We sell and service sprayers for contractors who treat small, steep or wet fields. We need a battery-powered spraying quadcopter that packs down for a van, about 400 a year.

1. It carries 10 L (10 kg) of spray mix.
2. Take-off mass stays under 25 kg, the limit of our customers' operating class.
3. It runs at 44.4 V from two of the packs that they already own: 22.2 V, 12 Ah, 87 x 200 x 60 mm, 1.5 kg each. Packs are swapped by hand between flights.
4. It hovers for 10 minutes on a charge with a full tank, drawing no more than 2.9 kW.
5. Full thrust is at least twice the take-off weight, for gusts and slopes.
6. Ready to fly, it fits in a 2 m square over the turning propellers, so that it can lift off from a farm track.
7. Packed, with its propellers on, it fits in 700 x 700 mm and 550 mm of height. One person packs and unpacks it without tools, and nothing may work loose in flight.
8. It sprays at least 3 L/min over a swath of at least 3 m.
9. It stays fit to fly after landing at 1 m/s on hard ground with a full tank.
10. It works in its own spray drift. The electronics must be shielded from it.
11. Our mechanics change a motor or its controller at the field's edge, without soldering.
12. It is a middle-priced product: cost matters, but a lost day in the season costs our customers more.

The maker is a drone builder with its own machine shop. It cannot restore the strength of aluminium after welding, and there is money for a few small moulds but no large steel ones.

The designer's answer:

**What the brief comes to in newtons**

1. *Weight.* The budget is 13.5 kg with packs, or 23.5 kg with 10 kg of mix. My estimate comes nearer 14.1 kg, so I size for 24 kg: 235 N, or 59 N a rotor.

2. *Hard landing.* I estimate the gear's stiffness at 700 N/mm. At 1 m/s the force is W + √(W² + k·m·v²) = 235 + √(235² + 700,000 × 24) ≈ 4.3 kN, about 18.4 g.

**Disc area against the van's floor**

3. *Propellers of 762 mm.* Two packs hold 44.4 V × 12 Ah = 533 Wh, which lasts 11.0 minutes at 2.9 kW. A 600 mm propeller has 62 % of the disc area and needs 1.27 times the ideal power, which leaves 8.7 minutes. Beyond about 900 mm they would need longer arms. With rotors 650 mm from the centre, neighbours stand 919 mm apart and their tips 157 mm.

4. *Folding blades.* A packed rotor stands 247 mm from the centre line. A rigid propeller could reach 381 mm further, far outside 700 mm. Each blade therefore swings on a pivot 36 mm from the rotor's axis, and spinning pulls it straight.

5. *Direct drive.* Hover takes an estimated 2.1 N m at 2,600 rpm: 2.1 × 272 rad/s = 0.57 kW a rotor. The motor gives 2.6 N m steadily and 5.5 peak. At 100 rpm/V it reaches 4,440 rpm unloaded, so it needs no gearbox. The shaft runs in two 6901 bearings. Its head takes thrust from the bell, and a clip passes it to the lower bearing.

**Arms that fold past the legs**

6. *Sideways, not down.* An arm folded down at 312 mm from the centre would hang its motor 74 mm above the floor, where the leg passes at a radius of 323 mm. Folded sideways through 134°, each outer arm lies along one side of the body. The packed craft is about 625 x 621 mm over its blades.

7. *A screwed sleeve locks the fold.* Full thrust bends the joint by 145 N × 0.338 m = 49 N m. Between the hinge's ears, 16 mm apart at their middles, that is 3.1 kN. A sleeve that draws the 38 mm end faces together carries about 1.3 kN instead. It engages five turns of M40 x 1.5 and needs no tool.

8. *A brake in the hinge.* Four disc springs press a friction washer with 2.2 kN. The washer gives 2,200 × 0.4 × 4.55 mm = 4.0 N m, and rubbing at the springs about 1 more, against an estimated 3.8 N m from a folded arm when the craft lies on its side.

9. *Leads and hose inside the arm.* They lie in two loose turns in the inner tube. Swelling from a radius of 5.5 to 12.5 mm over 136 mm, the coil takes up about 55 mm; a fold draws out an estimated 49 mm.

**A body that can be sawn and routed**

10. *Phenolic laminate plates and tubes.* They need no moulds and do not conduct near the power board. The 35 x 32 mm arm tube has 145 N × 490 mm / 1,268 mm³ = 56 MPa at the face of its outer clamp. A peg's hole on top could triple that to 168, so the outer peg enters at the side, where the hole's edge has about 3 × 56 × 2.05 / 17.5 = 20 MPa. The tube's strength when damp and under repeated load must still be worked out against the 56 MPa, then proved by a load test. The price is flexibility: at 7 GPa a rotor rises about 15 mm in hover.

11. *Shielding.* A vacuum-formed ASA canopy squeezes a sponge seal on the lower plate, and silicone grommets close it round the arms. Four open holes in the plate drain the body and vent the barometer.

**Tank below, packs on its back**

12. *One rotomoulded HDPE tank.* Its mould bears no injection pressure, so it suits this volume. About 10.5 L lie below its deck. The packs sit on the deck between raised cheeks, close to the centre. They lift over a 16 mm stop and slide out forwards.

13. *Hardened steel landing gear.* The leg has an estimated 490 MPa at its weld. Even a solid 6061 bar of the same diameter, about as stiff, would have 173 MPa there, against some 105 MPa as welded. I use 42CrMo4 tube, 17.46 x 0.9 mm for the skids and 15.88 x 0.9 mm for the cross tubes. Each frame is hardened whole after welding; I count on 1,000 MPa. Bare runners would slide on hard ground and wear through their coating, so a 3 mm rubber strip is glued under each near both ends.

**From the sump to four fans**

14. *A nozzle under each motor.* Four 02-size tips pass 3.2 L/min at 3 bar. The pump is rated at 3.5 L/min, and 3 L/min needs about 2.6 bar at the tips. Hoses of 10, 8 and 6 mm lead from the sump to the nozzles. The tees hang under the body, so no wet joint lies inside it.

15. *Plugs where mechanics work.* The controller sits on the motor base's cover. Lowering the cover reaches the phase plug, and slots in the base pass both power plugs.

**Making**

- Routed: plates and tray. Bent: skids. Sawn: arm tubes, canopy blocks, cross tubes and battery stops.
- Milled 6061: clamps, motor bases, propeller hubs. Turned 6061: sleeves, stator hubs, bells, drop tubes.
- Turned and milled 7075: hinge halves.
- Laser cut: motor covers, pump bracket, propeller top plates, spreading plates.
- Moulded: blades in PA6-GF30, one mould for each hand; arm grommets in silicone.
- Bought: motor kits, controllers, fuses, rubber feet, bearings, pump, flow meter, nozzles, hose fittings, plugs, avionics and packs.

**Assembly**

1. Fit seal, arm clamps, power board and tees to the lower plate.
2. Weld, harden and coat the skids with their cross tubes and glue on their feet, then bolt them under the plate, with a spreading plate under each leg's two nuts.
3. Fit tray, pump and meter to the tank and clamp it to the cross tubes from below.
4. Build the arms with their drives. Thread leads and hoses through as the tubes go together.
5. Clamp the arms in. Pegs set their angle, so the rotor shafts stand parallel.
6. Plug in the arms; add upper plate, avionics, canopy, propellers and packs.

For service, with the canopy off, an arm comes out after its plugs, hose, outer peg and two pinch screws are released.

**Check against the brief**

| Need | Verdict |
|---|---|
| 10 L | Met: about 10.5 L below the deck |
| Under 25 kg | Not shown yet: my estimate of 24.1 kg is 0.6 kg over the budget and leaves 0.9 kg for all the changes below, whose mass must be worked out; to be confirmed by weighing |
| Two packs, 44.4 V | Met: in series; their straps and plugs open by hand |
| 10 minutes, 2.9 kW | Missed on estimate: 11.0 minutes to flat packs, 8.8 with a fifth held back. Draw, to be tested, is estimated at 64 A × 44.4 V = 2.84 kW |
| Twice the weight in thrust | To be tested: 4 × 145 / 235 = 2.5, and about 2.2 on tired packs |
| 2 m square | Met: 1.68 m, or 1.90 m with the larger propellers and longer arms below |
| Packed size | Met: 625 x 621 x 480 mm. The longer arms below make it about 682 x 678 mm, to be checked in the model |
| No tools, nothing loose | Folding without tools: met. Locked sleeves under vibration: to be tested |
| 3 L/min | To be tested: the pump is rated at 3.5 L/min, but its flow at 2.6 bar plus the losses in hoses and valves is not known |
| 3 m swath | To be tested in downwash |
| Landing at 1 m/s | Missed: the steel holds on estimate if both skids land together, but one touching first on a slope must be worked out; spreading plates relieve the lower plate at the leg nuts, but its stress at their edges is not known, and the tank's ledges and clamps are not yet strong enough |
| Shielding | To be tested |
| No soldering | Met: the motor unplugs from its controller, and the controller from the power board. A new controller comes bonded to a new cover, and its leads must be threaded through the arm, with the hose drawn out first; the time that takes is to be tested |
| Middle price | Not costed: parts, moulds and labour must be priced for 400 a year |

The weak spots that I must still settle:

- Alone, the lower plate would have up to about 160 MPa at the leg nuts, more than phenolic laminate can be trusted with. Spreading plates of 3 mm aluminium are stiffer by 70 × 3.04³ to 7 × 3³, so they take 91 % of the bending there and leave the laminate about 14 MPa. At their edges it bends alone again. That stress must be worked out, and the craft dropped at 1 m/s with a full tank, before the landing need is met.
- Packs cannot be flown flat, so 10 minutes allows only 2.9 × 8.8 / 10 = 2.55 kW. On arms 40 mm longer, 920 mm propellers cut the shafts' 4 × 0.57 = 2.28 kW to 1.89; with stronger motors that keep the other 0.56 kW from growing, hover at 24 kg would draw 2.45 kW, to be tested. At 25 kg it would be 1.89 × (25 / 24)^1.5 + 0.56 = 2.57 kW, too much, so the changes may not use up the mass that is left.
- Flexible arms may limit how sharply the flight controller can be tuned. The natural frequency of the longer arms must be worked out; if it is too low, their tubes need thicker walls.
- The tank's mounting ledges come near HDPE's yield in a hard landing and need inspection afterwards. The tank clamps may turn on their tubes and need levelling. Wider ledges, and clamps with more screws to grip the tubes, all sized for the 4.3 kN landing, must cure both and still leave 10 L below the deck.
- Four rotors cannot hold the craft level after one fails. The flight controller must be set to stop the other three then, and to keep every flight under 6 m/s, within 40 m over the field's lowest ground and inside a fence. From that height the craft falls for √(2 × 40 / 9.81) = 2.9 s and travels 17 m. The fence must stand 30 m from people, which leaves 13 m for a late stop and a slide downhill. Whether your customers can keep that distance round small fields is a question to you that is still open.
- The pack plugs are the only isolator. Without fuses, a short in one arm would draw on both packs, which give 25 × 12 = 300 A steadily and more into a short. Each arm's supply therefore has an 80 A fuse on the power board; full thrust takes 58 A, under three quarters of that. The fuses are screwed down, so they change without soldering, but the upper plate must come off first. That they can break the packs' full short-circuit current is still to be confirmed.

The model that follows does not have the longer arms with their propellers and motors, nor the wider ledges and stronger clamps. Both hold up its release, as do all the sums, tests and questions left open above, since each concerns safety or a need of yours.

design.py (build123d, millimetres) builds the pieces and their assembly, and ends with product, the parts list, where each made piece names the folder of its shop programs. Its other words: bodies: what moves as one, the first standing still; joins: how the copies of a body hold; joints: a tree, each at 0 in the pose drawn; stops: copies that meet at the end of a range; cables: drawn only; order: each copy with the way it comes from, and how far; show: about six seconds of the product at work; carries: the load of its use; yearly: how many are made in a year; spec: the ratings, loads, sizes and flows of such a product; drives: what moves each axis; tools: tool points with their payload; balances: it walks, flies, swims or balances. Part 1 of 4:

FILE: design.py
"""Folding 10 L spraying quadcopter, 1,300 mm between opposite rotors, drawn folded."""

import functools
import math

from build123d import *


BASE = (Align.CENTER, Align.CENTER, Align.MIN)
TOP = (Align.CENTER, Align.CENTER, Align.MAX)
CLEAR = {3: 3.4, 4: 4.5, 5: 5.5}  # clearance holes
TAP_DRILL = {3: 2.5, 4: 3.3, 5: 4.2}
PITCH = {3: 0.5, 4: 0.7, 5: 0.8}

# Skeleton: distances from the centre along an open arm, and heights above the floor
ROTOR_R = 650
HINGE_R = 312
PIN_OFFSET = 12
FOLD = 134
ARM_Z = 412
ARM_ANGLES = (225, 315, 45, 135)  # front left, front right, rear right, rear left
HANDS = (-1, 1, -1, 1)  # 1: the rotor turns anticlockwise, seen from above

# Canopy; heights from its rim
RIM_Z = 376
CANOPY_WALL = 2
CANOPY_DRAFT = 3
CANOPY_EDGE_R = 9
WAIST_X = 135
CANOPY_PLAN = ((WAIST_X, 58, 80), (141, 101, 16), (86, 156, 70), (40, 169, 110))  # x, y and radius of a quarter's corners
ROOF_ROWS = (  # y, height on the centre line, x and height of the ridge, height of the shoulder
    (-200, 56, 54, 56, 54), (-170, 70, 57, 71, 66), (-135, 83, 61, 86, 72), (-100, 91, 65, 96, 73),
    (-60, 95, 69, 101, 69), (-15, 95, 73, 101, 67), (35, 91, 77, 97, 69), (80, 84, 80, 89, 73),
    (125, 74, 82, 77, 70), (165, 59, 83, 61, 58), (200, 44, 84, 44, 43))
NOTCH_W, NOTCH_R = 38, (150, 180)  # each arm passes through a notch, so that the canopy lifts off
CANOPY_SCREW_Y = 45
CANOPY_SCREW_Z = 11
RIM_GAP, RIM_SEAL_WEB, RIM_SEAL_LIP, RIM_SEAL_T = 2.3, 3, 2, 1  # a sponge rubber channel on the lower plate's edge, squeezed 30% by the canopy

# Tank; heights from its deck
DECK_Z = 238
TANK_WALL = 3  # 10.5 L lie below the deck, so that the air over a 10 L mix reaches the vent; one room without baffles
TANK_EDGE_R, TANK_RIM_R, TANK_ROOT_R = 6, 3.5, 1.5
TANK_POOL_R = 1.4  # the melt gathers in the inside corners
KEEL, CHINE, CHEEK = -134, -66, 21
TANK_NOSE, NOSE_LEAN = -168, 0.1
BROW_Z, BROW_LEAN = -28, 0.25  # over a crease across the nose, the face leans further back
TANK_TAIL = 199
TANK_FACES = (  # a point and the outward direction of each facet of the right half
    ((149, 0, CHINE), (1, 0, 0.03)), ((0, TANK_NOSE, CHINE), (0, -1, NOSE_LEAN)), ((0, TANK_TAIL, CHINE), (0, 1, 0.05)),
    ((98, TANK_NOSE, CHINE), (1, -0.8, 0.05)), ((96, TANK_TAIL, CHINE), (1, 0.65, 0.05)),
    ((149, 0, CHINE), (0.96, 0, -1)), ((0, TANK_NOSE, CHINE), (0, -1, -0.8)), ((0, TANK_TAIL, CHINE), (0, 1, -0.7)),
    ((98, TANK_NOSE, CHINE), (1, -0.8, -0.75)), ((96, TANK_TAIL, CHINE), (1, 0.65, -0.75)),
    ((0, TANK_NOSE + NOSE_LEAN * (BROW_Z - CHINE), BROW_Z), (0, -1, BROW_LEAN)), ((147, 0, 2), (1, 0, 0.8)), ((0, 0, CHEEK), (0, 0, 1)), ((0, 0, KEEL), (0, 0, -1)))
TROUGH_HALF = 98
NOSE_STEPS = ((20, -128, -10), (14, -152, -19))  # half width, rear wall, floor
NOSE_PAD = (60, 93, -40, -58)  # a low pad at each front corner: inner and outer side, top, and the height where it runs out
RADAR_STEP = (63, -129, -84)  # half width, rear wall, ceiling
LEDGE_X, LEDGE_HALF, LEDGE_Z = 120, 19, -44  # pockets for the four clamps
TANK_CLAMP_Y = 75
TANK_BOLT_X = 132
CHUTE_HALF, CHUTE_FRONT, CHUTE_REAR, CHUTE_TOP, CHUTE_LIP, CHUTE_SLOPE = 46, 122, 268, 9, -18, 0.76
FILLER_Y, FILLER_D, FILLER_TOP, FILLER_BORE = 226, 60, 30, 50  # DIN 61 canister neck
SUMP, SUMP_HALF, SUMP_FRONT, SUMP_REAR, SUMP_RAMP = KEEL - 9, 35, -7, 54, 0.16  # its floor; the ramp drains the tail
OUTLET_Y, OUTLET_D, OUTLET_END, OUTLET_BORE = 23, 44, SUMP - 15, 25  # DIN 45 canister neck
PUMP_X, PUMP_Y, PUMP_DROP = -10, -95, 24  # its ports, and its axis under the bracket
PUMP_SCREWS = [(PUMP_X + x, PUMP_Y + y) for x in (-32, 32) for y in (24, 68)]
PUMP_FEET = [(x, y) for x in (-13, 13) for y in (12, 38)]
METER_X, METER_Y, METER_DROP, METER_HALF = 62, 2, 14, 30
METER_HOLES, METER_SLOT_L = [(-15, -15), (-15, 15)], 6  # slotted, for the tank's shrinkage
METER_SCREWS = [(METER_X + x, METER_Y + y) for x, y in METER_HOLES]
FEED_Y, FEED_L, FEED_LEAN = 16, 32, 35  # the union under the right cross tube, where the tank's hose comes off
NOSE_INSERT_Y = -139
INSERT_SIZES = {4: (8, 10, 8.5), 5: (10, 11, 9)}  # blind inserts, which are bolted into the mould: across flats, length, depth of the thread
INSERT_GROOVE_Z, INSERT_GROOVE_W, INSERT_GROOVE_DEPTH = 4, 3, 1  # the melt fills it and locks the insert in

# Blade; span from its pivot
PIVOT_R = 36
BLADE_L, BLADE_STATIONS, TIP_R = 345, 24, 7
BLADE_ROWS = (  # span, leading edge, trailing edge, pitch angle, thickness, camber in % of the chord; 58 N a rotor at 2,600 rpm, 145 N at full throttle
    (2, 9, -9, 0, 4.4, 0), (17, 12, -12, 2, 4.4, 0), (47, 22, -24.5, 12, 4.4, 3), (62, 26.5, -28, 15, 4.4, 4.5), (77, 30.5, -28.5, 16, 4.4, 5), (92, 30, -28, 16, 4.4, 5),
    (150, 27, -25, 13.5, 4.1, 5), (230, 22, -20, 10, 3.4, 5), (347, 15, -13, 7.5, 2.2, 5))
AEROFOIL = ((0, 0), (0.012, 0.05), (0.06, 0.48), (0.16, 0.84), (0.32, 1), (0.5, 0.89), (0.7, 0.56), (0.86, 0.22), (0.95, 0.05), (0.99, 0), (1, 0))  # chord, thickness
BLADE_EDGE_T = 1.1  # the thinnest edge that fills
BOSS_D, BOSS_H, BOSS_BORE = 22, 8.3, 8.2  # with 1.8 kN of pull and 2 N m of flap at full throttle, the root has 33 MPa, and 50 at its worst edge
BOSS_CORE_R, BOSS_CORE_W, BOSS_CORE_H = 7.5, 1.8, 1.7  # a round groove in each face keeps it from voids
BOSS_CORE_GAP = 90  # degrees: on the underside, which lift stretches, that groove leaves the blade's side whole
PAD_ROWS = ((5, 9.4, 4.05, 0), (16, 7.6, 4, 0.1), (44, 1.2, 2.5, 1))  # the wedge at the root: span, half width, half height, height of its middle
PAD_FLANK = 20
PAD_CORE, PAD_CORE_W = ((6.5, 2.7, 0.8), (34, 1.5, -2.2)), 2  # two grooves from below, which lie along the pull and run out: span, offset and floor of each end

# Arm tubes and fold; the fold's sizes run from its end faces
TUBE_D, TUBE_BORE = 35, 32
TUBE_ROOT_R = 88
ROOT_PEG_HOLE, ROOT_LEAD_IN = 4.1, 1.5  # a notch stops and clocks the tube on the inner clamp's peg, and the outer clamp's peg keeps it in from the side, where lift hardly stresses the tube
HINGE_D = 38.3
PLUG_D, PLUG_L, PLUG_BORE, PLUG_FLOOR = 31.8, 32, 25, 12
FORK_L, TONGUE_L = 25, 15
LOCK_THREAD, LOCK_PITCH, LOCK_THREAD_END = 40, 1.5, 16.5  # M40 x 1.5
KNUCKLE_R, KNUCKLE_BLEND, KNUCKLE_RELIEF = 6, 2.1, 8.2  # bears a hand's 100 N at the end of the folded arm
SLOT_HALF, EAR_HALF = 6, 10
# The fold's brake: the pin's shoulder presses four nested disc springs, the lug and a friction washer against the upper ear, so that no ear is bent.
# 2.2 kN (27 MPa on the washer) gives 5 N m, against the 3.8 N m of a folded arm on its side; the screw sets it and takes up wear
FRICTION_T, BRAKE_BORE = 0.5, 6.2
DISCS, DISC_D, DISC_T, DISC_CONE, DISC_TRAVEL = 4, 12, 0.6, 0.35, 0.26  # 550 N each; drawn free, into the faces that they press
LUG_TOP, LUG_BOTTOM = SLOT_HALF - FRICTION_T, -3.1
PIN_HOLE, PIN_HEAD_HOLE, PIN_PLAY, PIN_TOP, PIN_LEAD_IN = 6, 7.5, 0.03, EAR_HALF - 0.6, 0.25  # the pin ends short of its screw's head
PIN_SHOULDER = round(LUG_BOTTOM - DISCS * DISC_T - DISC_CONE + DISC_TRAVEL, 2)
PIN_THREAD_L, PIN_SLOT_W, PIN_SLOT_H = 9, 1.6, 2.6
KEY_D, KEY_L, KEY_Z, KEY_ANGLE = 1.5, 6, -8.4, -45  # a spring pin in the lower ear lies in that slot, so that folding does not turn pin and screw
LEAD_BORE, LEAD_BORE_Y, LEAD_MOUTH_R = 19, -5.5, 1.5  # its mouth is rounded for the leads and the hose
LEAD_RAMP, LEAD_SINK_D, LEAD_SINK_Y, PLUG_FLARE = 30, 20.6, -2, 1.5  # a ramp, a countersink and a flare leave them no square edge to slide over
ROOT_SEAL_R, ROOT_SEAL_T, ROOT_SEAL_D = 112, 5, TUBE_BORE + 1.5
STRAND_R, STRAND_GRIP = 7.5, 0.2  # where leads and hose pass the root seal
STRANDS = ((5, 225, (-9, -3.5)), (5, 315, (-3.5, -4.5)), (3, 45, (-1, 2)), (6, 135, (-8, 3.5)))  # minus, plus, throttle and hose: diameter, angle round the tube's axis, place in the fold
LAY_R, LAY_TURNS = 5.5, 2
PEG_FROM_SHOULDER = 20
HOSE_EXIT_R, HOSE_EXIT_D, HOSE_GROMMET_D = 546, 16, 19
SLEEVE_D, SLEEVE_BORE, SLEEVE_LIP_BORE = 45, 38.5, 35.4
SLEEVE_FRONT, SLEEVE_BACK, SLEEVE_THREAD_L = -24, 22, 9
SLEEVE_PARKED, LOCK_TURNS = 87, 5
SLEEVE_THREAD_PLAY = 0.1  # its thread is cut this much larger and hard anodised, so that it does not gall on the fork's
FLUTES, FLUTE_R, FLUTE_DEPTH = 12, 4.5, 1.1
RING_BORE, RING_CORD, RING_GROOVE_D, RING_GROOVE_W, RING_X = 34.65, 1.78, 37.9, 2.5, 18.5  # AS568-028 O-ring
GROMMET_T, GROMMET_W, GROMMET_BORE, GROMMET_HUB_D, GROMMET_PRESS = 2.5, 46, TUBE_D - 1, TUBE_D + 4, 0.4

# Motor; heights from the arm's axis
MOTOR_D = 90
BASE_BOTTOM, BASE_TOP, DECK_UNDER, HUB_SEAT = -20, 9, 5, 8
BASE_ROOM_D, COVER_SEAT_D, COVER_T, DRAIN_D = 85, 87.5, 3.04, 4
COVER_SCREW_R, BASE_BOSS_R = 38.5, 4
NECK_END, TUBE_END, NECK_ROOT, NECK_R = -93, -52, -47, 19.5
NECK_SPLIT, NECK_LUG_T, NECK_SCREW_X, NECK_SCREW_Y, NECK_LUG_R = 0.4, 7, (-85, -65), 23, 4.5
TWIST_SCREW_X, CROWN_Z, CROWN_HALF = -75, 21, 4  # a flat on the cap, for the screw that keys the tube
CAP_WINDOW, CAP_WINDOW_X, CAP_WINDOW_R = (8, 14), (-84, -66), 3  # either side of that screw
LEAD_WAY, LEAD_WAY_Z, LEAD_WAY_L = (20, 14), -8.5, 12  # a slot that passes the arm's plug
BUSH_HOLES = ((-3.2, -1.3), (3.2, -1.3), (0, 3.4))  # in its bush, for the three leads
PHASE_WAY, PHASE_WAY_Y = (26, 15), -32  # a slot that passes the phase plug
BEARING_BORE, BEARING_D, BEARING_W = 12, 24, 6  # 6901
LIP_BORE, LIP_Z, HUB_TOP = 21, 33, 35
HUB_FOOT_D, HUB_D, HUB_SCREW_R, HUB_SCREW_DEPTH = 46, 40, 16.5, 8.5
STATOR_D, STATOR_Z, STATOR_H, STATOR_TEETH = 81, 15, 18, 36  # size 8118
MAGNETS, MAGNET_BORE, YOKE_BORE, BELL_BORE = 40, 82, 85, 87.6
BELL_RIM, BELL_CEILING, BELL_TOP, BELL_EDGE_W, BELL_EDGE_H = 9.8, 37, 39, 6, 3
BELL_STEP_W, BELL_STEP_H = 4.5, 2
PEDESTAL_D, PEDESTAL_TOP = 36, 49
SHAFT_SEAT_D, SHAFT_WAIST_D, HUB_BORE = 12.005, 11.8, 24.02  # k5 in the bearings; they slide into the H7 bore with retaining compound
SHAFT_END, SHAFT_HEAD_D, SHAFT_HEAD_H, SHAFT_PRESS = 4.5, 16, 2.5, 0.05
CLIP_GROOVE_D, CLIP_T, END_PLAY = 9, 1.1, 0.15  # DIN 6799

# Propeller hub
PROP_SCREW_R = 13
PROP_PLATE_T, PROP_GAP, PROP_TOP_T = 3, 10, 3.04
PROP_EAR_R, PROP_MIDDLE_R = 9.5, 17
POST_FROM, POST_TO, POST_HALF, POST_WINDOW_X, POST_WINDOW_D = 3.5, 24, 13, 18.5, 7
POST_EYE_X, POST_EYE_D = 17, 5  # a hole across each post
BUSH_D, BUSH_BORE, BUSH_L = 8, 5.1, PROP_GAP  # the lock nut is tightened home on the bush
BLADE_WASHER_D, BLADE_WASHER_BORE, BLADE_WASHER_T = 16, 8.4, 0.5
BLADE_DISC_GAP = PROP_GAP - BOSS_H - 2 * BLADE_WASHER_T  # a disc spring under the blade gives its friction, and springs back even from flat
BLADE_DISC_D, BLADE_DISC_BORE, BLADE_DISC_T, BLADE_DISC_CONE = 16, 8.2, 0.4, 0.5  # DIN 2093 C 16, guided on the bush; drawn free, into the faces that it presses
BLADE_LIFT = BLADE_DISC_GAP + BLADE_WASHER_T + BOSS_H / 2  # over the hub's ear
BLADE_STOPS = (93.3, 95.2)  # from spread, forward and back, until the shank meets a post

# Drop tube and nozzle
DROP_D, DROP_COLLAR_D, DROP_L, DROP_COLLAR_L = 14, 17.5, 62, 6
DROP_BORE, DROP_BORE_L, DROP_PASSAGE_D, DROP_PASSAGE_L = 9, 12, 4.5, 34  # M10 x 1 nozzle inlet
DROP_SEAL_D, DROP_SEAL_L, DROP_SEAL_LEAD_IN = 8, 19, 1.2  # the nozzle's O-ring seals here wherever the nozzle is turned
DROP_KEY_D, DROP_KEY_FLAT, DROP_KEY_L, DROP_KEY_PLAY = 11, 4, COVER_T - 0.3, 0.1  # a spigot with a flat locates and clocks it in the cover
DROP_WASHER_D, DROP_WASHER_T = 15, 1.2  # ISO 7093
DROP_INLET, NIPPLE_SEAT_X, NIPPLE_SEAT_D = 32, -5.6, 8.2  # a flat seat for the nipple's sealing ring
NOZZLE_L, VALVE_DROP = 42, 24
NOZZLE_NUT_FLATS, NOZZLE_NUT_H, NOZZLE_THREAD = 16, 5, (7, -6.5)  # ISO 4035: it locks the nozzle where it is aimed
NOZZLE_RING_BORE, NOZZLE_RING_CORD, NOZZLE_RING_Z = 5.5, 1.5, 15.5
TIP_FLATS, TIP_D, TIP_SEAT, TIP_END = 12, 10, -20, -27  # the tip's octagon keys it in the cap, with its fan across the line of flight
UNION_R, UNION_Z, UNION_DIP, UNION_L = 589, -40, 15, 22

# Centre body
PLATE_Z, PLATE_T, UPPER_Z, UPPER_T = 378, 3, 435, 2
PLATE_TOP = PLATE_Z + PLATE_T
UPPER_PLAN, UPPER_NOSE = (124, 102), (28, -150)  # its nose carries the compass, far from the battery's leads
CLAMP_RADII, CLAMP_T, CLAMP_RING_R = (96, 154), 12, 21.5
GROMMET_R = CLAMP_RADII[1] + CLAMP_T / 2
CLAMP_FOOT_Y, CLAMP_HEAD_Y, PINCH_Y, PINCH_HALF, SLIT = 22, 14, 26.5, 7, 2.381
BLOCK_W, BLOCK_DEPTH, BLOCK_H, BLOCK_SCREW_X, BLOCK_SCREW_Y = 20, 13, 11, 124.5, 6.5
BLOCK_STEP_X, BLOCK_STEP_H = 4, RIM_SEAL_T + 0.3  # it stands over the rim seal
BOARD_Z, BOARD_T, BOARD_HALF, BOARD_CORNER = 397, 2.4, 58, 50
BOARD_SCREWS = [(x, y) for x in (-42, 42) for y in (-16, 16)]
VOLTS = 44.4
ARM_PIN_R, ARM_PIN_PITCH = 35.6, 7.2  # XT60PW
OUTLET_PIN_R, OUTLET_PIN_PITCH = 48, 5  # XT30PW
OUTLET_ANGLES = (180, 270)  # pump, power module
TERMINALS = [(x, 41) for x in (-10.5, 10.5)]  # minus, plus
TERMINAL_W, TERMINAL_H, TERMINAL_PINS, TERMINAL_PITCH, TERMINAL_HOLE = 13, 8, 5, 2.54, 1.6  # M6 solder terminal, 5 x 5 pins
FUSE_L, FUSE_W, FUSE_T, FUSE_PITCH = 41, 12, 1.2, 30  # a strip fuse beside each arm's socket
FUSE_PLACES = [(x, y) for x in (-21.5, 21.5) for y in (-6.5, 6.5)]
FUSE_BOLTS = [(x + s * FUSE_PITCH / 2, y) for x, y in FUSE_PLACES for s in (-1, 1)]
FUSE_POST_W, FUSE_POST_H, FUSE_POST_PINS = 9, 8, 3  # M5 solder terminal, 3 x 3 pins
BOOT_WALL, BOOT_H = 1.5, 17
LUG_T, LUG_L, MAIN_LEAD_D, MAIN_LEAD_R = 2, 26, 8, 24  # 6 AWG, and its bends
LEAD_SOCKETS, SP13_D, SP13_PLUG_L = [(-110, y) for y in (-13, 13)], 13, 46  # sealed plugs part the pump's and the meter's lead under the body; with four poles and three, they cannot be swapped
TANK_LEADS, LEAD_CLIP_X = ((5.5, -4.5), (4, 4.5)), 13  # diameter of each, and its place in the clip on the left cross tube
AERIAL_HOLES, AERIAL_D = [(x, -148) for x in (-31, 31)], 2
PACK_SOCKETS = [(x, 132) for x in (-32, 32)]
QS8_W, QS8_T, QS8_HOLES, QS8_POLE = 26, 13, 19, 6.5
LAMP_Y = 150
VENTS = [(x, y) for x in (-64, 64) for y in (-146, 146)]  # open holes, clear of the packs, that drain the body and let the barometer read the outside air
MODULE_Y, RECEIVER_Y, SATELLITE_Y = -112, -148, -122
TEE_Y, TEE_Z, TEE_HALF = 55, 358, 17  # the manifold hangs under the lower plate, so that no wet joint lies in the body
RISER_X, RISER_HOLE_D = 36, 9  # where the arms' hoses come up through it
RISERS = [(x, y) for x in (-RISER_X, RISER_X) for y in (-TEE_Y, TEE_Y)]

# Landing gear
LEG_D, LEG_WALL = 17.462, 0.9  # the gear is a spring of hardened steel tube, with a thin wall
LEG_BEND_R = 39  # the tightest that the tube bears
FOOT_T, FOOT_L, FOOT_Y = 3, 40, 185  # rubber under the runner, near both ends of its straight
LEG_LEAN, LEG_RAKE = 20, 20.5
LEG_TOP_X, LEG_TOP_Y, LEG_TOP_Z, LEG_END_Y = 110, 128, 360, 61
LEG_BOLT, LEG_BOLT_HOLE, LEG_BOLT_Y = 5, 5.2, (70, 88)
SOCKET_HALF, SOCKET_BORE = 12, 17.6
SPREADER_T = 3.04
SPREADER_PLAN = ((92, 57, 3), (127, 57, 4), (127, 80, 4), (82, 125, 4), (82, 65, 4))  # between an arm's two clamps, the canopy block and the rim seal
CROSS_D, CROSS_WALL = 15.875, LEG_WALL
GEAR_DRAIN_D, CROSS_DRAIN_Y = 3, 135  # under runner and cross tube: they vent the weld, and let quench oil, zinc dip and rain out
TANK_CLAMP_W, TANK_CLAMP_SPLIT, TANK_CLAMP_RING_R, TANK_CLAMP_SCREW_X, TAB_T, STRAP_T = 14, 0.4, 11, 14.5, 8, 3
CROSS_Z = DECK_Z + LEDGE_Z + TANK_CLAMP_SPLIT
CROSS_X = LEG_TOP_X + (LEG_TOP_Z - CROSS_Z) * math.tan(math.radians(LEG_LEAN))
LEG_DEPTH = (LEG_TOP_Z - LEG_D / 2 - FOOT_T) / math.cos(math.radians(LEG_LEAN))  # in the skid's own plane
SKID_HALF = LEG_TOP_Y + LEG_DEPTH * math.tan(math.radians(LEG_RAKE))
CROSS_DEPTH = (LEG_TOP_Z - CROSS_Z) / math.cos(math.radians(LEG_LEAN))
CROSS_HALF = LEG_TOP_Y + CROSS_DEPTH * math.tan(math.radians(LEG_RAKE))

# Battery
PACK_W, PACK_L, PACK_H, PACK_X, PACK_Y = 87, 200, 60, 45.5, -10
TRAY_LIFT, TRAY_T, TRAY_HALF, TRAY_L = 2, 2, 90, 234
STOP_W, STOP_T, STOP_L, STOP_HOLE_Y, STOP_GAP = 15.875, 1.6, 170, 6.5, 1  # an angle before and behind the packs
TRAY_SCREW_X = 60
TRAY_SCREWS = [(s * TRAY_SCREW_X, PACK_Y + t * (PACK_L / 2 + STOP_GAP + STOP_HOLE_Y)) for s in (-1, 1) for t in (-1, 1)]
GRIP_W, GRIP_L, GRIP_T, GRIP_X = 10, 190, 1, (-80, -11, 11, 80)  # rubber strips under the packs
TRAY_HOLE_D, TRAY_WASHER_T = 5.5, 0.8  # wide, for the tank's shrinkage
BELT_W, BELT_T, BELT_Y = 25, 1.5, (-62, 42)
BRACKET_T = 3.04
BRACKET_HOLE_D, BRACKET_WASHER_T = TRAY_HOLE_D, TRAY_WASHER_T  # wide, for the tank's shrinkage


def polar(r, angle, z=0):
    return Vector(r * math.cos(math.radians(angle)), r * math.sin(math.radians(angle)), z)


def rounded_polygon(corners):
    """A face through corners (x, y) or (x, y, radius)."""
    face = Face(Wire.make_polygon([c[:2] for c in corners]))
    for x, y, radius in (c for c in corners if len(c) > 2):
        face = face.fillet_2d(radius, [face.vertices().sort_by_distance((x, y, 0))[0]])
    return face if face.normal_at().Z > 0 else -face


def inside_corners(builder):
    """The re-entrant corners of the sketch being built, which an end mill leaves round."""
    face = builder.faces()[0]
    filled = lambda v: sum(face.is_inside(Vector(v) + polar(0.05, 10 * k + 3)) for k in range(36))
    return [v for v in face.vertices() if filled(v) > 18 + 1]


def turned(points, axis=Axis.Z):
    """A body of revolution through (radius, height) points."""
    with BuildPart() as body:
        with BuildSketch(Plane.XZ):
            Polygon(*(points if axis == Axis.Z else [(h, r) for r, h in points]), align=None)
        revolve(axis=axis)
    return body.part


def bore(d, start, way, depth):
    """A plain round hole from start along way."""
    return Solid.make_cylinder(d / 2, depth, Plane(start, z_dir=way))


def tapped(d, start, way, depth, drilled):
    """A blind thread at its major diameter, with the tap drill running on under it."""
    return bore(d, start, way, depth) + bore(TAP_DRILL[d], start, way, drilled)


def on_circle(r, count=4, start=45):
    return [tuple(polar(r, start + 360 * k / count))[:2] for k in range(count)]


# ---------------------------------------------------------------- canopy


def plan_sketch(inset=0, plane=Plane.XY):
    """The body's outline seen from above, shared by the canopy and the lower plate."""
    with BuildSketch(plane) as plan:
        right = [(x, -y, r) for x, y, r in reversed(CANOPY_PLAN)] + list(CANOPY_PLAN)
        add(rounded_polygon(right + [(-x, -y, r) for x, y, r in right]))
        if inset:
            offset(amount=-inset)
    return plan.sketch


def roof_section(y, centre, ridge_x, ridge, shoulder, inset):
    """Across the roof: a shallow dish, a ridge, the hollow scoop outside it, and the shoulder."""
    drop = ridge - shoulder
    dish = centre - 0.35 * (ridge - centre)
    half = [(0.3 * ridge_x, centre - 0.2 * (ridge - centre)), (ridge_x - 30, dish), (ridge_x - 17, (dish + ridge) / 2), (ridge_x - 7, ridge), (ridge_x + 1, ridge - 0.13 * drop),
            (ridge_x + 8, ridge - 0.43 * drop), (ridge_x + 16, ridge - 0.75 * drop), (ridge_x + 28, shoulder + 0.04 * drop), (ridge_x / 2 + 86, shoulder), (148, shoulder - 1), (170, shoulder - 3)]
    points = [(-x, z) for x, z in reversed(half)] + [(0, centre)] + half
    crown = Edge.make_spline([Vector(x, z) for x, z in points], parameters=list(range(len(points))))
    if inset:
        stations = [crown.param_at_point(Vector(p)) for p in points]
        steps = [a + (b - a) * k / 2 for a, b in zip(stations, stations[1:]) for k in (0, 1)] + [1]
        crown = Edge.make_spline([crown @ t + Vector((crown % t).Y, -(crown % t).X) * inset for t in steps], parameters=list(range(len(steps))))
    with BuildSketch(Plane.XZ.offset(-y)) as section:
        with BuildLine():
            add(crown)
            Polyline(crown @ 1, ((crown @ 1).X, -40), ((crown @ 0).X, -40), crown @ 0)
        make_face()
    return section.sketch


@functools.cache
def canopy_body(inset=0, below=0):
    with BuildPart() as body:
        extrude(plan_sketch(inset - below * math.tan(math.radians(CANOPY_DRAFT)), Plane.XY.offset(-below)), 120 + below, taper=CANOPY_DRAFT)
        loft([roof_section(*row, inset) for row in ROOF_ROWS], mode=Mode.INTERSECT)
        fillet([e for e in body.edges() if min(v.Z for v in e.vertices()) > 20], CANOPY_EDGE_R - inset)
    return body.part


def canopy_screw_planes():
    """On the outside of the drafted waist, z outward."""
    lean = math.radians(CANOPY_DRAFT)
    x = WAIST_X - CANOPY_SCREW_Z * math.tan(lean)
    return [Plane((s * x, y, CANOPY_SCREW_Z), x_dir=(0, s, 0), z_dir=(s * math.cos(lean), 0, math.sin(lean))) for s in (1, -1) for y in (-CANOPY_SCREW_Y, CANOPY_SCREW_Y)]


def make_canopy():
    with BuildPart() as canopy:
        add(canopy_body())
        add(canopy_body(CANOPY_WALL, 2), mode=Mode.SUBTRACT)
        for angle in ARM_ANGLES:
            with BuildSketch(Plane(polar(NOTCH_R[0], angle), x_dir=polar(1, angle + 90), z_dir=polar(1, angle))):
                SlotCenterToCenter(2 * (ARM_Z - RIM_Z), NOTCH_W, rotation=90)
            extrude(amount=NOTCH_R[1] - NOTCH_R[0], mode=Mode.SUBTRACT)
        with Locations(*canopy_screw_planes()):
            Cylinder(CLEAR[3] / 2, 8, mode=Mode.SUBTRACT)
    return canopy.part


# ---------------------------------------------------------------- tank


def faceted(faces, radius, grow, both_sides=True):
    """The block that lies behind all the faces, its edges rounded by radius, grown all over by grow."""
    with BuildPart() as block:
        Box(900, 900, 900)
        for (x, y, z), (a, b, c) in faces:
            for s in (1, -1) if a and both_sides else (1,):
                split(bisect_by=Plane((s * x, y, z), z_dir=(s * a, b, c)).offset(-radius), keep=Keep.BOTTOM)
        offset(amount=radius + grow, kind=Kind.ARC)
    return block.part


def tank_inserts():
    """Mouth, inward direction and thread of each brass insert."""
    return ([((x, y, LEDGE_Z), 1, 5) for x in (-TANK_BOLT_X, TANK_BOLT_X) for y in (-TANK_CLAMP_Y, TANK_CLAMP_Y)]
            + [((x, y, 0), -1, 4) for x, y in TRAY_SCREWS] + [((x, y, KEEL), 1, 4) for x, y in PUMP_SCREWS + METER_SCREWS]
            + [((0, NOSE_INSERT_Y, NOSE_STEPS[0][2]), -1, 4)])


def insert_blank(d):
    """An insert's outside, from its mouth at z = 0 upward: the flats keep it from turning, and the groove from pulling out."""
    flats, length, _ = INSERT_SIZES[d]
    with BuildPart() as blank:
        with BuildSketch():
            RegularPolygon(flats / 2, 6, major_radius=False, rotation=30)
        extrude(amount=length)
        add(Pos(0, 0, INSERT_GROOVE_Z) * ring(2 * flats, flats - 2 * INSERT_GROOVE_DEPTH, INSERT_GROOVE_W), mode=Mode.SUBTRACT)
    return blank.part


def insert_boss(d, wall):
    """What forms over an insert, inside the tank."""
    flats, length, _ = INSERT_SIZES[d]
    with BuildPart() as boss:
        for grow, height in ((wall + TANK_POOL_R + 0.1, wall), (wall - 0.1, length + wall)):
            with BuildSketch():
                RegularPolygon(flats / 2, 6, major_radius=False, rotation=30)
                offset(amount=grow)
            extrude(amount=height)
        fillet(boss.edges(Select.NEW).filter_by_position(Axis.Z, wall - 0.1, wall + 0.1), TANK_POOL_R)
        fillet(boss.edges().group_by(Axis.Z)[-1], wall - 0.2)
    return boss.part


def tank_insert_places(d):
    return [Location(Plane(mouth, x_dir=(1, 0, 0), z_dir=(0, 0, way))) for mouth, way, size in tank_inserts() if size == d]


@functools.cache
def tank_body(inset=0):
    """The tank's outside, or with inset its inside."""
    step_half, step_wall, ceiling = RADAR_STEP
    hollows = [faceted((((0, 0, 0), (0, 0, -1)), ((TROUGH_HALF, 0, 0), (1, 0, -0.45))), 4, inset),
               *[faceted((((0, 0, floor), (0, 0, -1)), ((half, 0, floor), (1, 0, -0.4)), ((0, wall, 0), (0, 1, -0.3))), 3, inset) for half, wall, floor in NOSE_STEPS],
               faceted((((0, 0, ceiling), (0, 0, 1)), ((step_half, 0, ceiling), (1, 0, 0.08)), ((0, step_wall, ceiling), (0, 1, 0.08))), 3, inset),
               *[faceted((((0, 0, LEDGE_Z), (0, 0, 1)), ((s * LEDGE_X, 0, LEDGE_Z), (-s, 0, 0.05)), ((0, y + LEDGE_HALF, LEDGE_Z), (0, 1, 0.05)), ((0, y - LEDGE_HALF, LEDGE_Z), (0, -1, 0.05))),
                         3, inset, both_sides=False) for s in (1, -1) for y in (-TANK_CLAMP_Y, TANK_CLAMP_Y)]]
    chute = (((CHUTE_HALF, 0, CHUTE_TOP), (1, 0, 0.03)), ((0, 0, CHUTE_TOP), (0, 0, 1)), ((0, CHUTE_FRONT, 0), (0, -1, 0.8)), ((0, CHUTE_FRONT - 30, 0), (0, -1, 0)),
             ((0, CHUTE_REAR, CHUTE_LIP), (0, 1, 0.03)), ((0, CHUTE_REAR, CHUTE_LIP), (0, CHUTE_SLOPE, -1)), ((0, 0, KEEL + 30), (0, 0, -1)), ((22, CHUTE_REAR, CHUTE_LIP), (1, 1, 0.04)))
    sump = (((0, 0, SUMP), (0, 0, -1)), ((SUMP_HALF, 0, SUMP), (1, 0, -0.2)), ((0, SUMP_FRONT, SUMP), (0, -1, -0.6)), ((0, SUMP_REAR, SUMP), (0, SUMP_RAMP, -1)),
            ((0, 0, KEEL + 20), (0, 0, 1)), ((0, TANK_TAIL - 50, 0), (0, 1, 0)))
    with BuildPart() as body:
        add(faceted(TANK_FACES, TANK_EDGE_R, -inset))
        for hollow in hollows:
            add(hollow, mode=Mode.SUBTRACT)
            fillet(body.edges(Select.NEW), TANK_POOL_R if inset else TANK_RIM_R)
        for bulge in (chute, sump):
            add(faceted(bulge, TANK_EDGE_R, -inset))
            fillet(body.edges(Select.NEW), TANK_ROOT_R + inset)
        inner, outer, top, foot = NOSE_PAD
        for s in (1, -1):
            add(faceted((((s * inner, 0, foot), (-s, 0, 0.3)), ((s * outer, 0, foot), (s, 0, 0.05)), ((0, 0, top), (0, 0, 1)), ((0, 0, CHINE - 2), (0, 0, -1)),
                         ((0, TANK_NOSE + NOSE_LEAN * (foot - CHINE), foot), (0, -1, 0.01)), ((0, TANK_NOSE + 15, 0), (0, 1, 0))), TANK_EDGE_R, -inset, both_sides=False))
        for d in INSERT_SIZES:  # the wall closes over them, and stays tight
            with Locations(*tank_insert_places(d)):
                add(insert_boss(d, inset) if inset else insert_blank(d), mode=Mode.SUBTRACT)
    return body.part


def make_tank():
    with BuildPart() as tank:
        add(tank_body())
        add(tank_body(TANK_WALL), mode=Mode.SUBTRACT)
        with Locations((0, FILLER_Y, CHUTE_TOP)):
            Cylinder(FILLER_BORE / 2, 10, mode=Mode.SUBTRACT)
        with Locations((0, OUTLET_Y, SUMP)):
            Cylinder(OUTLET_BORE / 2, 10, mode=Mode.SUBTRACT)
    return tank.part


# ---------------------------------------------------------------- blades


def mean_line(c, lead, trail, pitch, camber):
    """Across and up, at a share c of the chord."""
    y = lead + (trail - lead) * c
    return y, y * math.tan(math.radians(pitch)) + 4 * c * (1 - c) * (lead - trail) * camber / 100


def blade_stations():
    """The rows at even steps along the span."""
    spans = [BLADE_ROWS[0][0] + (BLADE_ROWS[-1][0] - BLADE_ROWS[0][0]) * k / (BLADE_STATIONS - 1) for k in range(BLADE_STATIONS)]
    pairs = [next((a, b) for a, b in zip(BLADE_ROWS, BLADE_ROWS[1:]) if span <= b[0]) for span in spans]
    return [tuple(u + (v - u) * (span - a[0]) / (b[0] - a[0]) for u, v in zip(a, b)) for span, (a, b) in zip(spans, pairs)]


def blade_section(span, lead, trail, pitch, thick, camber):
    """An aerofoil about an arched mean line, with a rounded trailing edge."""

    def point(c, t, side):
        y, z = mean_line(c, lead, trail, pitch, camber)
        depth = BLADE_EDGE_T + (thick - BLADE_EDGE_T) * t if 0 < c < 1 else 0
        return Vector(span, y, z + side * depth / 2)

    under = [point(c, t, -1) for c, t in AEROFOIL]
    ring = under[5:] + [point(c, t, 1) for c, t in AEROFOIL[-2:0:-1]] + under[:5]
    chords = [c for c, _ in AEROFOIL[5:] + AEROFOIL[-2:0:-1] + AEROFOIL[:6]]
    steps = [abs(b - a) ** 0.75 for a, b in zip(chords, chords[1:])]
    return Face(Wire([Edge.make_spline(ring, periodic=True, parameters=[sum(steps[:k]) for k in range(len(steps) + 1)])]))


def root_grooves():
    (x0, y0, z0), (x1, y1, z1) = PAD_CORE
    with BuildPart() as grooves:
        with BuildSketch(Plane.XY.offset(-BOSS_H / 2)):
            SlotCenterPoint(((x0 + x1) / 2, (y0 + y1) / 2), (x1, y1), PAD_CORE_W)
        extrude(amount=BOSS_H, taper=2)
        split(bisect_by=Plane((x0, 0, z0), z_dir=(z0 - z1, 0, x1 - x0)), keep=Keep.BOTTOM)
        fillet(grooves.faces().filter_by(GeomType.PLANE).sort_by(lambda f: f.normal_at().Z)[-1].edges(), 0.7)
        mirror(about=Plane.XZ)
    return grooves.part


def make_blade_ccw():
    with BuildPart() as blade:
        loft([blade_section(*row) for row in blade_stations()])
        with BuildSketch():
            lead, trail = BLADE_ROWS[-1][1:3]
            add(rounded_polygon([(0, 90), (0, -95), (BLADE_L, trail - 0.5, TIP_R), (BLADE_L, lead + 0.5, TIP_R)]))
        extrude(amount=20, both=True, mode=Mode.INTERSECT)
        with BuildSketch():
            Circle(BOSS_D / 2)
        extrude(amount=BOSS_H / 2, both=True, taper=1)
        for span, half, high, middle in PAD_ROWS:
            flat = half - high * math.tan(math.radians(PAD_FLANK))
            with BuildSketch(Plane.YZ.offset(span)):
                Polygon((half, middle), (flat, middle + high), (-flat, middle + high), (-half, middle), (-flat, middle - high), (flat, middle - high), align=None)
        loft(ruled=True)
        for side, gap in ((1, 0), (-1, BOSS_CORE_GAP)):
            with BuildSketch(Plane.XZ.rotated((0, 0, gap / 2))):
                with Locations((BOSS_CORE_R, side * BOSS_H / 2)):
                    RectangleRounded(BOSS_CORE_W, 2 * BOSS_CORE_H, 0.8)
            revolve(revolution_arc=360 - gap, mode=Mode.SUBTRACT)
        add(root_grooves(), mode=Mode.SUBTRACT)
        Cylinder(BOSS_BORE / 2, 2 * BOSS_H, mode=Mode.SUBTRACT)
    return blade.part


def make_blade_cw():
    with BuildPart() as blade:
        add(make_blade_ccw())
        mirror(about=Plane.XZ, mode=Mode.REPLACE)
    return blade.part


# ---------------------------------------------------------------- centre body


def clamp_holes(across):
    return [tuple(polar(r, a) + polar(y, a + 90))[:2] for a in ARM_ANGLES for r in CLAMP_RADII for y in (-across, across)]


LEG_BOLTS = [(s * LEG_TOP_X, t * y) for s in (1, -1) for t in (-1, 1) for y in LEG_BOLT_Y]
BLOCK_SCREWS = [(s * BLOCK_SCREW_X, y + v) for s in (1, -1) for y in (-CANOPY_SCREW_Y, CANOPY_SCREW_Y) for v in (-BLOCK_SCREW_Y, BLOCK_SCREW_Y)]
PACK_SOCKET_SCREWS = [(x + u, y) for x, y in PACK_SOCKETS for u in (-QS8_HOLES, QS8_HOLES)]
LAMP_HOLE = (0, LAMP_Y)


def make_lower_plate():
    with BuildPart() as plate:
        with BuildSketch():
            add(plan_sketch(CANOPY_WALL + RIM_GAP))
            with Locations(*clamp_holes(CLAMP_FOOT_Y), *AERIAL_HOLES, LAMP_HOLE, *VENTS):
                Circle(CLEAR[4] / 2, mode=Mode.SUBTRACT)
            with Locations(*LEG_BOLTS):
                Circle(CLEAR[LEG_BOLT] / 2, mode=Mode.SUBTRACT)
            with Locations(*BOARD_SCREWS, *BLOCK_SCREWS, *PACK_SOCKET_SCREWS):
                Circle(CLEAR[3] / 2, mode=Mode.SUBTRACT)
            with Locations(*LEAD_SOCKETS):
                Circle(SP13_D / 2 + 0.1, mode=Mode.SUBTRACT)
            with Locations(*RISERS):
                Circle(RISER_HOLE_D / 2, mode=Mode.SUBTRACT)
            with Locations(*PACK_SOCKETS):
                RectangleRounded(QS8_W + 1, QS8_T + 1, 2.2, mode=Mode.SUBTRACT)
        extrude(amount=PLATE_T)
    return plate.part


def make_upper_plate():
    (a, b), (nose_x, nose_y) = UPPER_PLAN, UPPER_NOSE
    with BuildPart() as plate:
        with BuildSketch():
            quarter = [(a, b, 8), (b, a, 8)]
            half = [(x, -y, r) for x, y, r in reversed(quarter)] + quarter
            half = [(nose_x, nose_y, 12), (nose_x + 10, -a, 8), *half]
            add(rounded_polygon(half + [(-x, y, r) for x, y, r in reversed(half)]))
            with Locations(*clamp_holes(CLAMP_HEAD_Y)):
                Circle(CLEAR[3] / 2, mode=Mode.SUBTRACT)
            with Locations(*[polar(CLAMP_RADII[0], angle) + polar(PINCH_Y, angle + 90) for angle in ARM_ANGLES]):  # over the inner pinch screws, so that an arm comes out
                Circle(4, mode=Mode.SUBTRACT)
            with Locations((-82, 0), (82, 0)):  # windows over the plugs
                RectangleRounded(54, 66, 12, mode=Mode.SUBTRACT)
            with Locations((0, -72)):
                RectangleRounded(66, 40, 12, mode=Mode.SUBTRACT)
            with Locations((0, 113)):
                SlotOverall(30, 10, mode=Mode.SUBTRACT)
            with PolarLocations(58, 4, 45):  # for the throttle leads
                with Locations((0, 4)):
                    SlotOverall(34, 12, mode=Mode.SUBTRACT)
        extrude(amount=UPPER_T)
    return plate.part


def make_arm_clamp():
    """A slit ring between the two plates; the tube runs along z, and y is up."""
    foot, head = PLATE_TOP - ARM_Z, UPPER_Z - ARM_Z
    with BuildPart() as clamp:
        with BuildSketch() as outline:
            Circle(CLAMP_RING_R)
            with Locations((0, foot)):
                Rectangle(2 * CLAMP_FOOT_Y + 9, 8, align=(Align.CENTER, Align.MIN))
                Rectangle(28, -foot, align=(Align.CENTER, Align.MIN))
            Rectangle(2 * CLAMP_HEAD_Y + 8, head, align=(Align.CENTER, Align.MIN))
            Rectangle(PINCH_Y + 4.5, 2 * PINCH_HALF, align=(Align.MIN, Align.CENTER))
            fillet(inside_corners(outline), 2.1)
            Circle(TUBE_D / 2, mode=Mode.SUBTRACT)
            Rectangle(40, SLIT, align=(Align.MIN, Align.CENTER), mode=Mode.SUBTRACT)
        extrude(amount=CLAMP_T / 2, both=True)
        for s in (1, -1):
            add(bore(4, (s * CLAMP_FOOT_Y, foot, 0), (0, 1, 0), 8), mode=Mode.SUBTRACT)
            add(tapped(3, (s * CLAMP_HEAD_Y, head, 0), (0, -1, 0), 7, 9), mode=Mode.SUBTRACT)
        add(bore(CLEAR[4], (PINCH_Y, 0, 0), (0, 1, 0), PINCH_HALF), mode=Mode.SUBTRACT)
        add(bore(4, (PINCH_Y, 0, 0), (0, -1, 0), PINCH_HALF), mode=Mode.SUBTRACT)
        for side in ((0, 1, 0), (-1, 0, 0)):  # for the tube's peg: on top in the inner clamp, at the side in the outer one
            add(bore(4, (0, 0, 0), side, head), mode=Mode.SUBTRACT)
    return clamp.part


def block_face_x(z):
    """Where the canopy's inner wall stands at z over the lower plate, from the block's screws."""
    return WAIST_X - CANOPY_WALL - (PLATE_TOP - RIM_Z + z) * math.tan(math.radians(CANOPY_DRAFT)) - BLOCK_SCREW_X


BLOCK_HOLE_Z = RIM_Z + CANOPY_SCREW_Z - PLATE_TOP - CANOPY_WALL * math.tan(math.radians(CANOPY_DRAFT))
BLOCK_HOLE_WAY = (-math.cos(math.radians(CANOPY_DRAFT)), 0, -math.sin(math.radians(CANOPY_DRAFT)))


def block_section():
    back = block_face_x(0) - BLOCK_DEPTH
    return [(back, 0), (BLOCK_STEP_X, 0), (BLOCK_STEP_X, BLOCK_STEP_H), (block_face_x(BLOCK_STEP_H), BLOCK_STEP_H), (block_face_x(BLOCK_H), BLOCK_H), (back, BLOCK_H)]


def make_canopy_block():
    with BuildPart() as block:
        with BuildSketch(Plane.XZ):
            Polygon(*block_section(), align=None)
        extrude(amount=BLOCK_W / 2, both=True)
        with Locations((0, -BLOCK_SCREW_Y), (0, BLOCK_SCREW_Y)):
            Cylinder(1.5, BLOCK_H, align=BASE, mode=Mode.SUBTRACT)
        add(bore(3, Vector(block_face_x(BLOCK_HOLE_Z), 0, BLOCK_HOLE_Z) - Vector(BLOCK_HOLE_WAY), BLOCK_HOLE_WAY, BLOCK_DEPTH + 2), mode=Mode.SUBTRACT)
    return block.part

def board_outline():
    a, b = BOARD_HALF, BOARD_CORNER * math.sqrt(2) - BOARD_HALF
    half = [(b, -a), (a, -b), (a, b), (b, a)]
    return half + [(-x, -y) for x, y in half]


def terminal_pins(count=TERMINAL_PINS):
    steps = [(k - (count - 1) / 2) * TERMINAL_PITCH for k in range(count)]
    return [(x, y) for x in steps for y in steps]


def make_distribution_board():
    with BuildPart() as board:
        with BuildSketch():
            Polygon(*board_outline(), align=None)
            with Locations(*BOARD_SCREWS):
                Circle(1.6, mode=Mode.SUBTRACT)
            with Locations(*TERMINALS):
                with Locations(*terminal_pins()):
                    Circle(TERMINAL_HOLE / 2, mode=Mode.SUBTRACT)
            with Locations(*FUSE_BOLTS):
                with Locations(*terminal_pins(FUSE_POST_PINS)):
                    Circle(TERMINAL_HOLE / 2, mode=Mode.SUBTRACT)
            with Locations(*[polar(ARM_PIN_R, a) + polar(s * ARM_PIN_PITCH / 2, a + 90) for a in ARM_ANGLES for s in (1, -1)]):
                Circle(1.35, mode=Mode.SUBTRACT)
            with Locations(*[polar(OUTLET_PIN_R, a) + polar(s * OUTLET_PIN_PITCH / 2, a + 90) for a in OUTLET_ANGLES for s in (1, -1)]):
                Circle(0.95, mode=Mode.SUBTRACT)
        extrude(amount=BOARD_T)
    return board.part


def notch_wall(depth):
    """The canopy's drafted wall at an arm, depth under its skin, as the grommet sees it: the tube runs along z, and y is up."""
    lean = math.radians(CANOPY_DRAFT)
    at_rim = sum(CANOPY_PLAN[1][:2]) / math.sqrt(2) - depth - GROMMET_R
    return Plane((0, 0, at_rim - (ARM_Z - RIM_Z) * math.tan(lean)), x_dir=(1, 0, 0), z_dir=(0, math.sin(lean), math.cos(lean)))


def grommet_layer(width, low, inner, outer):
    """A tongue with a round head, from low up round the tube, between two depths under the canopy's skin."""
    with BuildPart() as layer:
        with BuildSketch():
            Circle(width / 2)
            Rectangle(width, ARM_Z - low, align=(Align.CENTER, Align.MAX))
        extrude(amount=20)
        split(bisect_by=notch_wall(inner), keep=Keep.TOP)
        split(bisect_by=notch_wall(outer), keep=Keep.BOTTOM)
    return layer.part


GROMMET_FACE = CANOPY_WALL - GROMMET_PRESS


def make_arm_grommet():
    """Stretched on the tube, with its hub on the outer clamp. Its flange presses on the canopy's wall and on the rim seal, and its tongue fills the notch flush."""
    with BuildPart() as grommet:
        Cylinder(GROMMET_HUB_D / 2, notch_wall(GROMMET_FACE + GROMMET_T / 2).origin.Z, align=BASE)
        add(grommet_layer(GROMMET_W, PLATE_TOP + RIM_SEAL_T - GROMMET_PRESS / 2, GROMMET_FACE + GROMMET_T, GROMMET_FACE))
        add(grommet_layer(NOTCH_W + 2 * GROMMET_PRESS, RIM_Z, GROMMET_FACE, 0))
        Hole(GROMMET_BORE / 2)
    return grommet.part


def root_seal_holes():
    return [(tuple(polar(STRAND_R, angle))[:2], d - STRAND_GRIP) for d, angle, _ in STRANDS]


def make_root_seal():
    """Shuts the arm's tube off from the body, and grips leads and hose, so that no pull reaches a plug. It is slit from each lead to its rim; drawn shut."""
    with BuildPart() as seal:
        with BuildSketch():
            Circle(ROOT_SEAL_D / 2)
            for at, d in root_seal_holes():
                with Locations(at):
                    Circle(d / 2, mode=Mode.SUBTRACT)
        extrude(amount=ROOT_SEAL_T)
    return seal.part


# ---------------------------------------------------------------- landing gear and tank mounts


def skid_corners():
    """In the skid's plane: x fore and aft, y up the legs from the sockets."""
    half = [(LEG_END_Y, 0), (LEG_TOP_Y, 0), (SKID_HALF, -LEG_DEPTH)]
    return half + [(-x, y) for x, y in reversed(half)]


LEG_BOLT_WAY = (0, math.cos(math.radians(LEG_LEAN)), math.sin(math.radians(LEG_LEAN)))  # upright, once the skid leans


def make_skid():
    with BuildPart() as skid:
        with BuildLine() as path:
            FilletPolyline(*skid_corners(), radius=LEG_BEND_R)
        with BuildSketch(Plane.YZ.offset(LEG_END_Y)):
            Circle(LEG_D / 2)
            Circle(LEG_D / 2 - LEG_WALL, mode=Mode.SUBTRACT)
        sweep(path=path.line)
        for x in (s * y for s in (1, -1) for y in LEG_BOLT_Y):
            add(bore(LEG_BOLT_HOLE, Vector(x, 0, 0) - Vector(LEG_BOLT_WAY) * LEG_D, LEG_BOLT_WAY, 2 * LEG_D), mode=Mode.SUBTRACT)
        add(bore(GEAR_DRAIN_D, (0, -LEG_DEPTH, 0), -Vector(LEG_BOLT_WAY), LEG_D), mode=Mode.SUBTRACT)
    return skid.part


def make_skid_foot():
    """Glued round the lower half of the runner, which lies along z; y is up."""
    with BuildPart() as foot:
        with BuildSketch():
            Circle(LEG_D / 2 + FOOT_T)
            Circle(LEG_D / 2, mode=Mode.SUBTRACT)
            Rectangle(2 * LEG_D, LEG_D, align=(Align.CENTER, Align.MIN), mode=Mode.SUBTRACT)
        extrude(amount=FOOT_L / 2, both=True)
    return foot.part


CROSS_SAWN = CROSS_HALF - 5  # half its sawn length


def make_cross_tube():
    """Notched at both ends to the legs, to which it is TIG welded."""
    with BuildPart() as tube:
        with BuildSketch(Plane.YZ):
            Circle(CROSS_D / 2)
            Circle(CROSS_D / 2 - CROSS_WALL, mode=Mode.SUBTRACT)
        extrude(amount=CROSS_SAWN, both=True)
        for s in (1, -1):
            up = polar(1, 90 + s * LEG_RAKE)
            add(bore(round(LEG_D, 1), Vector(s * CROSS_HALF, 0, 0) - up * 30, up, 60), mode=Mode.SUBTRACT)
            add(bore(GEAR_DRAIN_D, (s * CROSS_DRAIN_Y, 0, 0), (0, -1, 0), CROSS_D), mode=Mode.SUBTRACT)
    return tube.part


SOCKET_L = sum(LEG_BOLT_Y) - 2 * LEG_END_Y
SOCKET_BOLT = (LEG_BOLT_Y[1] - LEG_BOLT_Y[0]) / 2


def make_leg_socket():
    """The leg runs along z, and y is up. Its bolts draw the slit on the inner side shut."""
    top, r = PLATE_Z - LEG_TOP_Z, SOCKET_HALF
    with BuildPart() as socket:
        with BuildSketch():
            add(rounded_polygon([(-r, -r, 7), (r, -r, 7), (r, 4, 10), (9, top), (-9, top), (-r, 4, 10)]))
            Circle(SOCKET_BORE / 2, mode=Mode.SUBTRACT)
            Rectangle(2 * r, SLIT, align=(Align.MAX, Align.CENTER), mode=Mode.SUBTRACT)
        extrude(amount=SOCKET_L / 2, both=True)
        for z in (-SOCKET_BOLT, SOCKET_BOLT):
            add(bore(LEG_BOLT_HOLE, (0, -r, z), (0, 1, 0), top + r), mode=Mode.SUBTRACT)
    return socket.part


def make_leg_spreader():
    """Under the two nuts of a leg; drawn where it lies on the lower plate at the rear right."""
    with BuildPart() as spreader:
        with BuildSketch():
            add(rounded_polygon(SPREADER_PLAN))
            with Locations(*[(x, y) for x, y in LEG_BOLTS if x > 0 and y > 0]):
                Circle(CLEAR[LEG_BOLT] / 2, mode=Mode.SUBTRACT)
        extrude(amount=SPREADER_T)
    return spreader.part


def clamp_half(inboard, thick):
    """Half a ring under the cross tube with a flat each side; the tube runs along z."""
    with BuildSketch() as half:
        Circle(TANK_CLAMP_RING_R)
        with Locations((inboard, -TANK_CLAMP_SPLIT)):
            Rectangle(TANK_CLAMP_SCREW_X + 4 - inboard, thick, align=(Align.MIN, Align.MAX))
        with Locations((0, -TANK_CLAMP_SPLIT)):
            Rectangle(100, 20, align=(Align.CENTER, Align.MIN), mode=Mode.SUBTRACT)
        fillet(inside_corners(half), 2.1)
        Circle(CROSS_D / 2, mode=Mode.SUBTRACT)
    return half.sketch


TAB_BOLT_X, TAB_SLOT_L = TANK_BOLT_X - CROSS_X, 8.5


def make_tank_clamp():
    with BuildPart() as clamp:
        extrude(clamp_half(TAB_BOLT_X - 7, TAB_T), TANK_CLAMP_W / 2, both=True)
        for x in (-TANK_CLAMP_SCREW_X, TANK_CLAMP_SCREW_X):
            add(bore(3, (x, 0, 0), (0, -1, 0), 10), mode=Mode.SUBTRACT)
        with BuildSketch(Plane.XZ):  # takes up the scatter of the moulded tank and the welded skids
            with Locations((TAB_BOLT_X, 0)):
                SlotOverall(TAB_SLOT_L, CLEAR[5])
        extrude(amount=10, mode=Mode.SUBTRACT)
    return clamp.part


def make_tank_clamp_cap():
    with BuildPart() as cap:
        extrude(clamp_half(-TANK_CLAMP_SCREW_X - 4, STRAP_T), TANK_CLAMP_W / 2, both=True)
        for x in (-TANK_CLAMP_SCREW_X, TANK_CLAMP_SCREW_X):
            add(bore(CLEAR[3], (x, 0, 0), (0, -1, 0), 10), mode=Mode.SUBTRACT)
    return cap.part


def make_battery_tray():
    with BuildPart() as tray:
        with BuildSketch():
            with Locations((0, PACK_Y)):
                RectangleRounded(2 * TRAY_HALF, TRAY_L, 10)
                with GridLocations(2 * PACK_X, 66, 2, 3):
                    RectangleRounded(56, 46, 10, mode=Mode.SUBTRACT)
            with Locations(*TRAY_SCREWS):
                Circle(TRAY_HOLE_D / 2, mode=Mode.SUBTRACT)
        extrude(amount=TRAY_T)
    return tray.part


def make_battery_stop():
    """An angle whose back, at y = 0, faces the packs."""
    with BuildPart() as stop:
        with BuildSketch(Plane.YZ):
            Polygon((0, 0), (STOP_W, 0), (STOP_W, STOP_T), (STOP_T, STOP_T), (STOP_T, STOP_W), (0, STOP_W), align=None)
        extrude(amount=STOP_L / 2, both=True)
        with Locations((-TRAY_SCREW_X, STOP_HOLE_Y), (TRAY_SCREW_X, STOP_HOLE_Y)):
            Hole(TRAY_HOLE_D / 2)
    return stop.part


BRACKET_HOLES = [(x - PUMP_X, y - PUMP_Y) for x, y in PUMP_SCREWS]


def make_pump_bracket():
    (left, front), (right, rear) = BRACKET_HOLES[0], BRACKET_HOLES[-1]
    with BuildPart() as bracket:
        with BuildSketch():
            half = [(19, 5, 5), (right + 6, front - 4, 5), (right + 6, rear + 6, 5)]
            add(rounded_polygon(half + [(-x, y, r) for x, y, r in reversed(half)]))
            with Locations((0, rear - 9)):
                RectangleRounded(44, 18, 5, mode=Mode.SUBTRACT)
            with Locations(*BRACKET_HOLES):
                Circle(BRACKET_HOLE_D / 2, mode=Mode.SUBTRACT)
        extrude(amount=BRACKET_T)
        with Locations(*[(x, y, BRACKET_T) for x, y in PUMP_FEET]):
            CounterSinkHole(CLEAR[3] / 2, 3.45, counter_sink_angle=90)
    return bracket.part


# ---------------------------------------------------------------- arm and fold

INNER_TUBE_L = HINGE_R - FORK_L - TUBE_ROOT_R
OUTER_TUBE_R = HINGE_R + TONGUE_L
OUTER_TUBE_L = ROTOR_R + TUBE_END - OUTER_TUBE_R


def arm_tube_holes(outer):
    """Place along the tube, side (1 on top) and diameter."""
    if outer:
        return [(PEG_FROM_SHOULDER, -1, 3.1), (HOSE_EXIT_R - OUTER_TUBE_R, -1, HOSE_EXIT_D), (ROTOR_R + TWIST_SCREW_X - OUTER_TUBE_R, 1, 3.1)]
    return [(INNER_TUBE_L - PEG_FROM_SHOULDER, -1, 3.1), (CLAMP_RADII[0] - TUBE_ROOT_R, 1, ROOT_PEG_HOLE)]


def arm_tube(length, holes):
    with BuildPart() as tube:
        with BuildSketch(Plane.YZ):
            Circle(TUBE_D / 2)
            Circle(TUBE_BORE / 2, mode=Mode.SUBTRACT)
        extrude(amount=length)
        for x, side, d in holes:
            add(bore(d, (x, 0, 0), (0, 0, side), TUBE_D), mode=Mode.SUBTRACT)
    return tube.part


def root_notch():
    """Seen from above, from the tube's end to the inner peg's hole."""
    r = ROOT_PEG_HOLE / 2
    half = [(0, r + ROOT_LEAD_IN), (ROOT_LEAD_IN, r), (CLAMP_RADII[0] - TUBE_ROOT_R, r)]
    return [(x, -y) for x, y in half] + half[::-1]


def make_inner_tube():
    with BuildPart() as tube:
        add(arm_tube(INNER_TUBE_L, arm_tube_holes(False)))
        add(bore(ROOT_PEG_HOLE, (CLAMP_RADII[1] - TUBE_ROOT_R, 0, 0), (0, -1, 0), TUBE_D), mode=Mode.SUBTRACT)  # for the outer peg
        with BuildSketch():
            Polygon(*root_notch(), align=None)
        extrude(amount=TUBE_D, mode=Mode.SUBTRACT)
    return tube.part


def make_outer_tube():
    return arm_tube(OUTER_TUBE_L, arm_tube_holes(True))


def hinge_profile(length, threaded):
    """Radius, and distance behind the end face, from the knuckle to the plug's end."""
    head = [(HINGE_D / 2, LOCK_THREAD_END - 0.85), (LOCK_THREAD / 2, LOCK_THREAD_END), (LOCK_THREAD / 2, length - 0.8), (LOCK_THREAD / 2 - 0.8, length)] if threaded else [(HINGE_D / 2, length)]
    end = length + PLUG_L
    return [(HINGE_D / 2, -KNUCKLE_R), *head, (PLUG_D / 2, length), (PLUG_D / 2, end - 0.8), (PLUG_D / 2 - 0.8, end)]
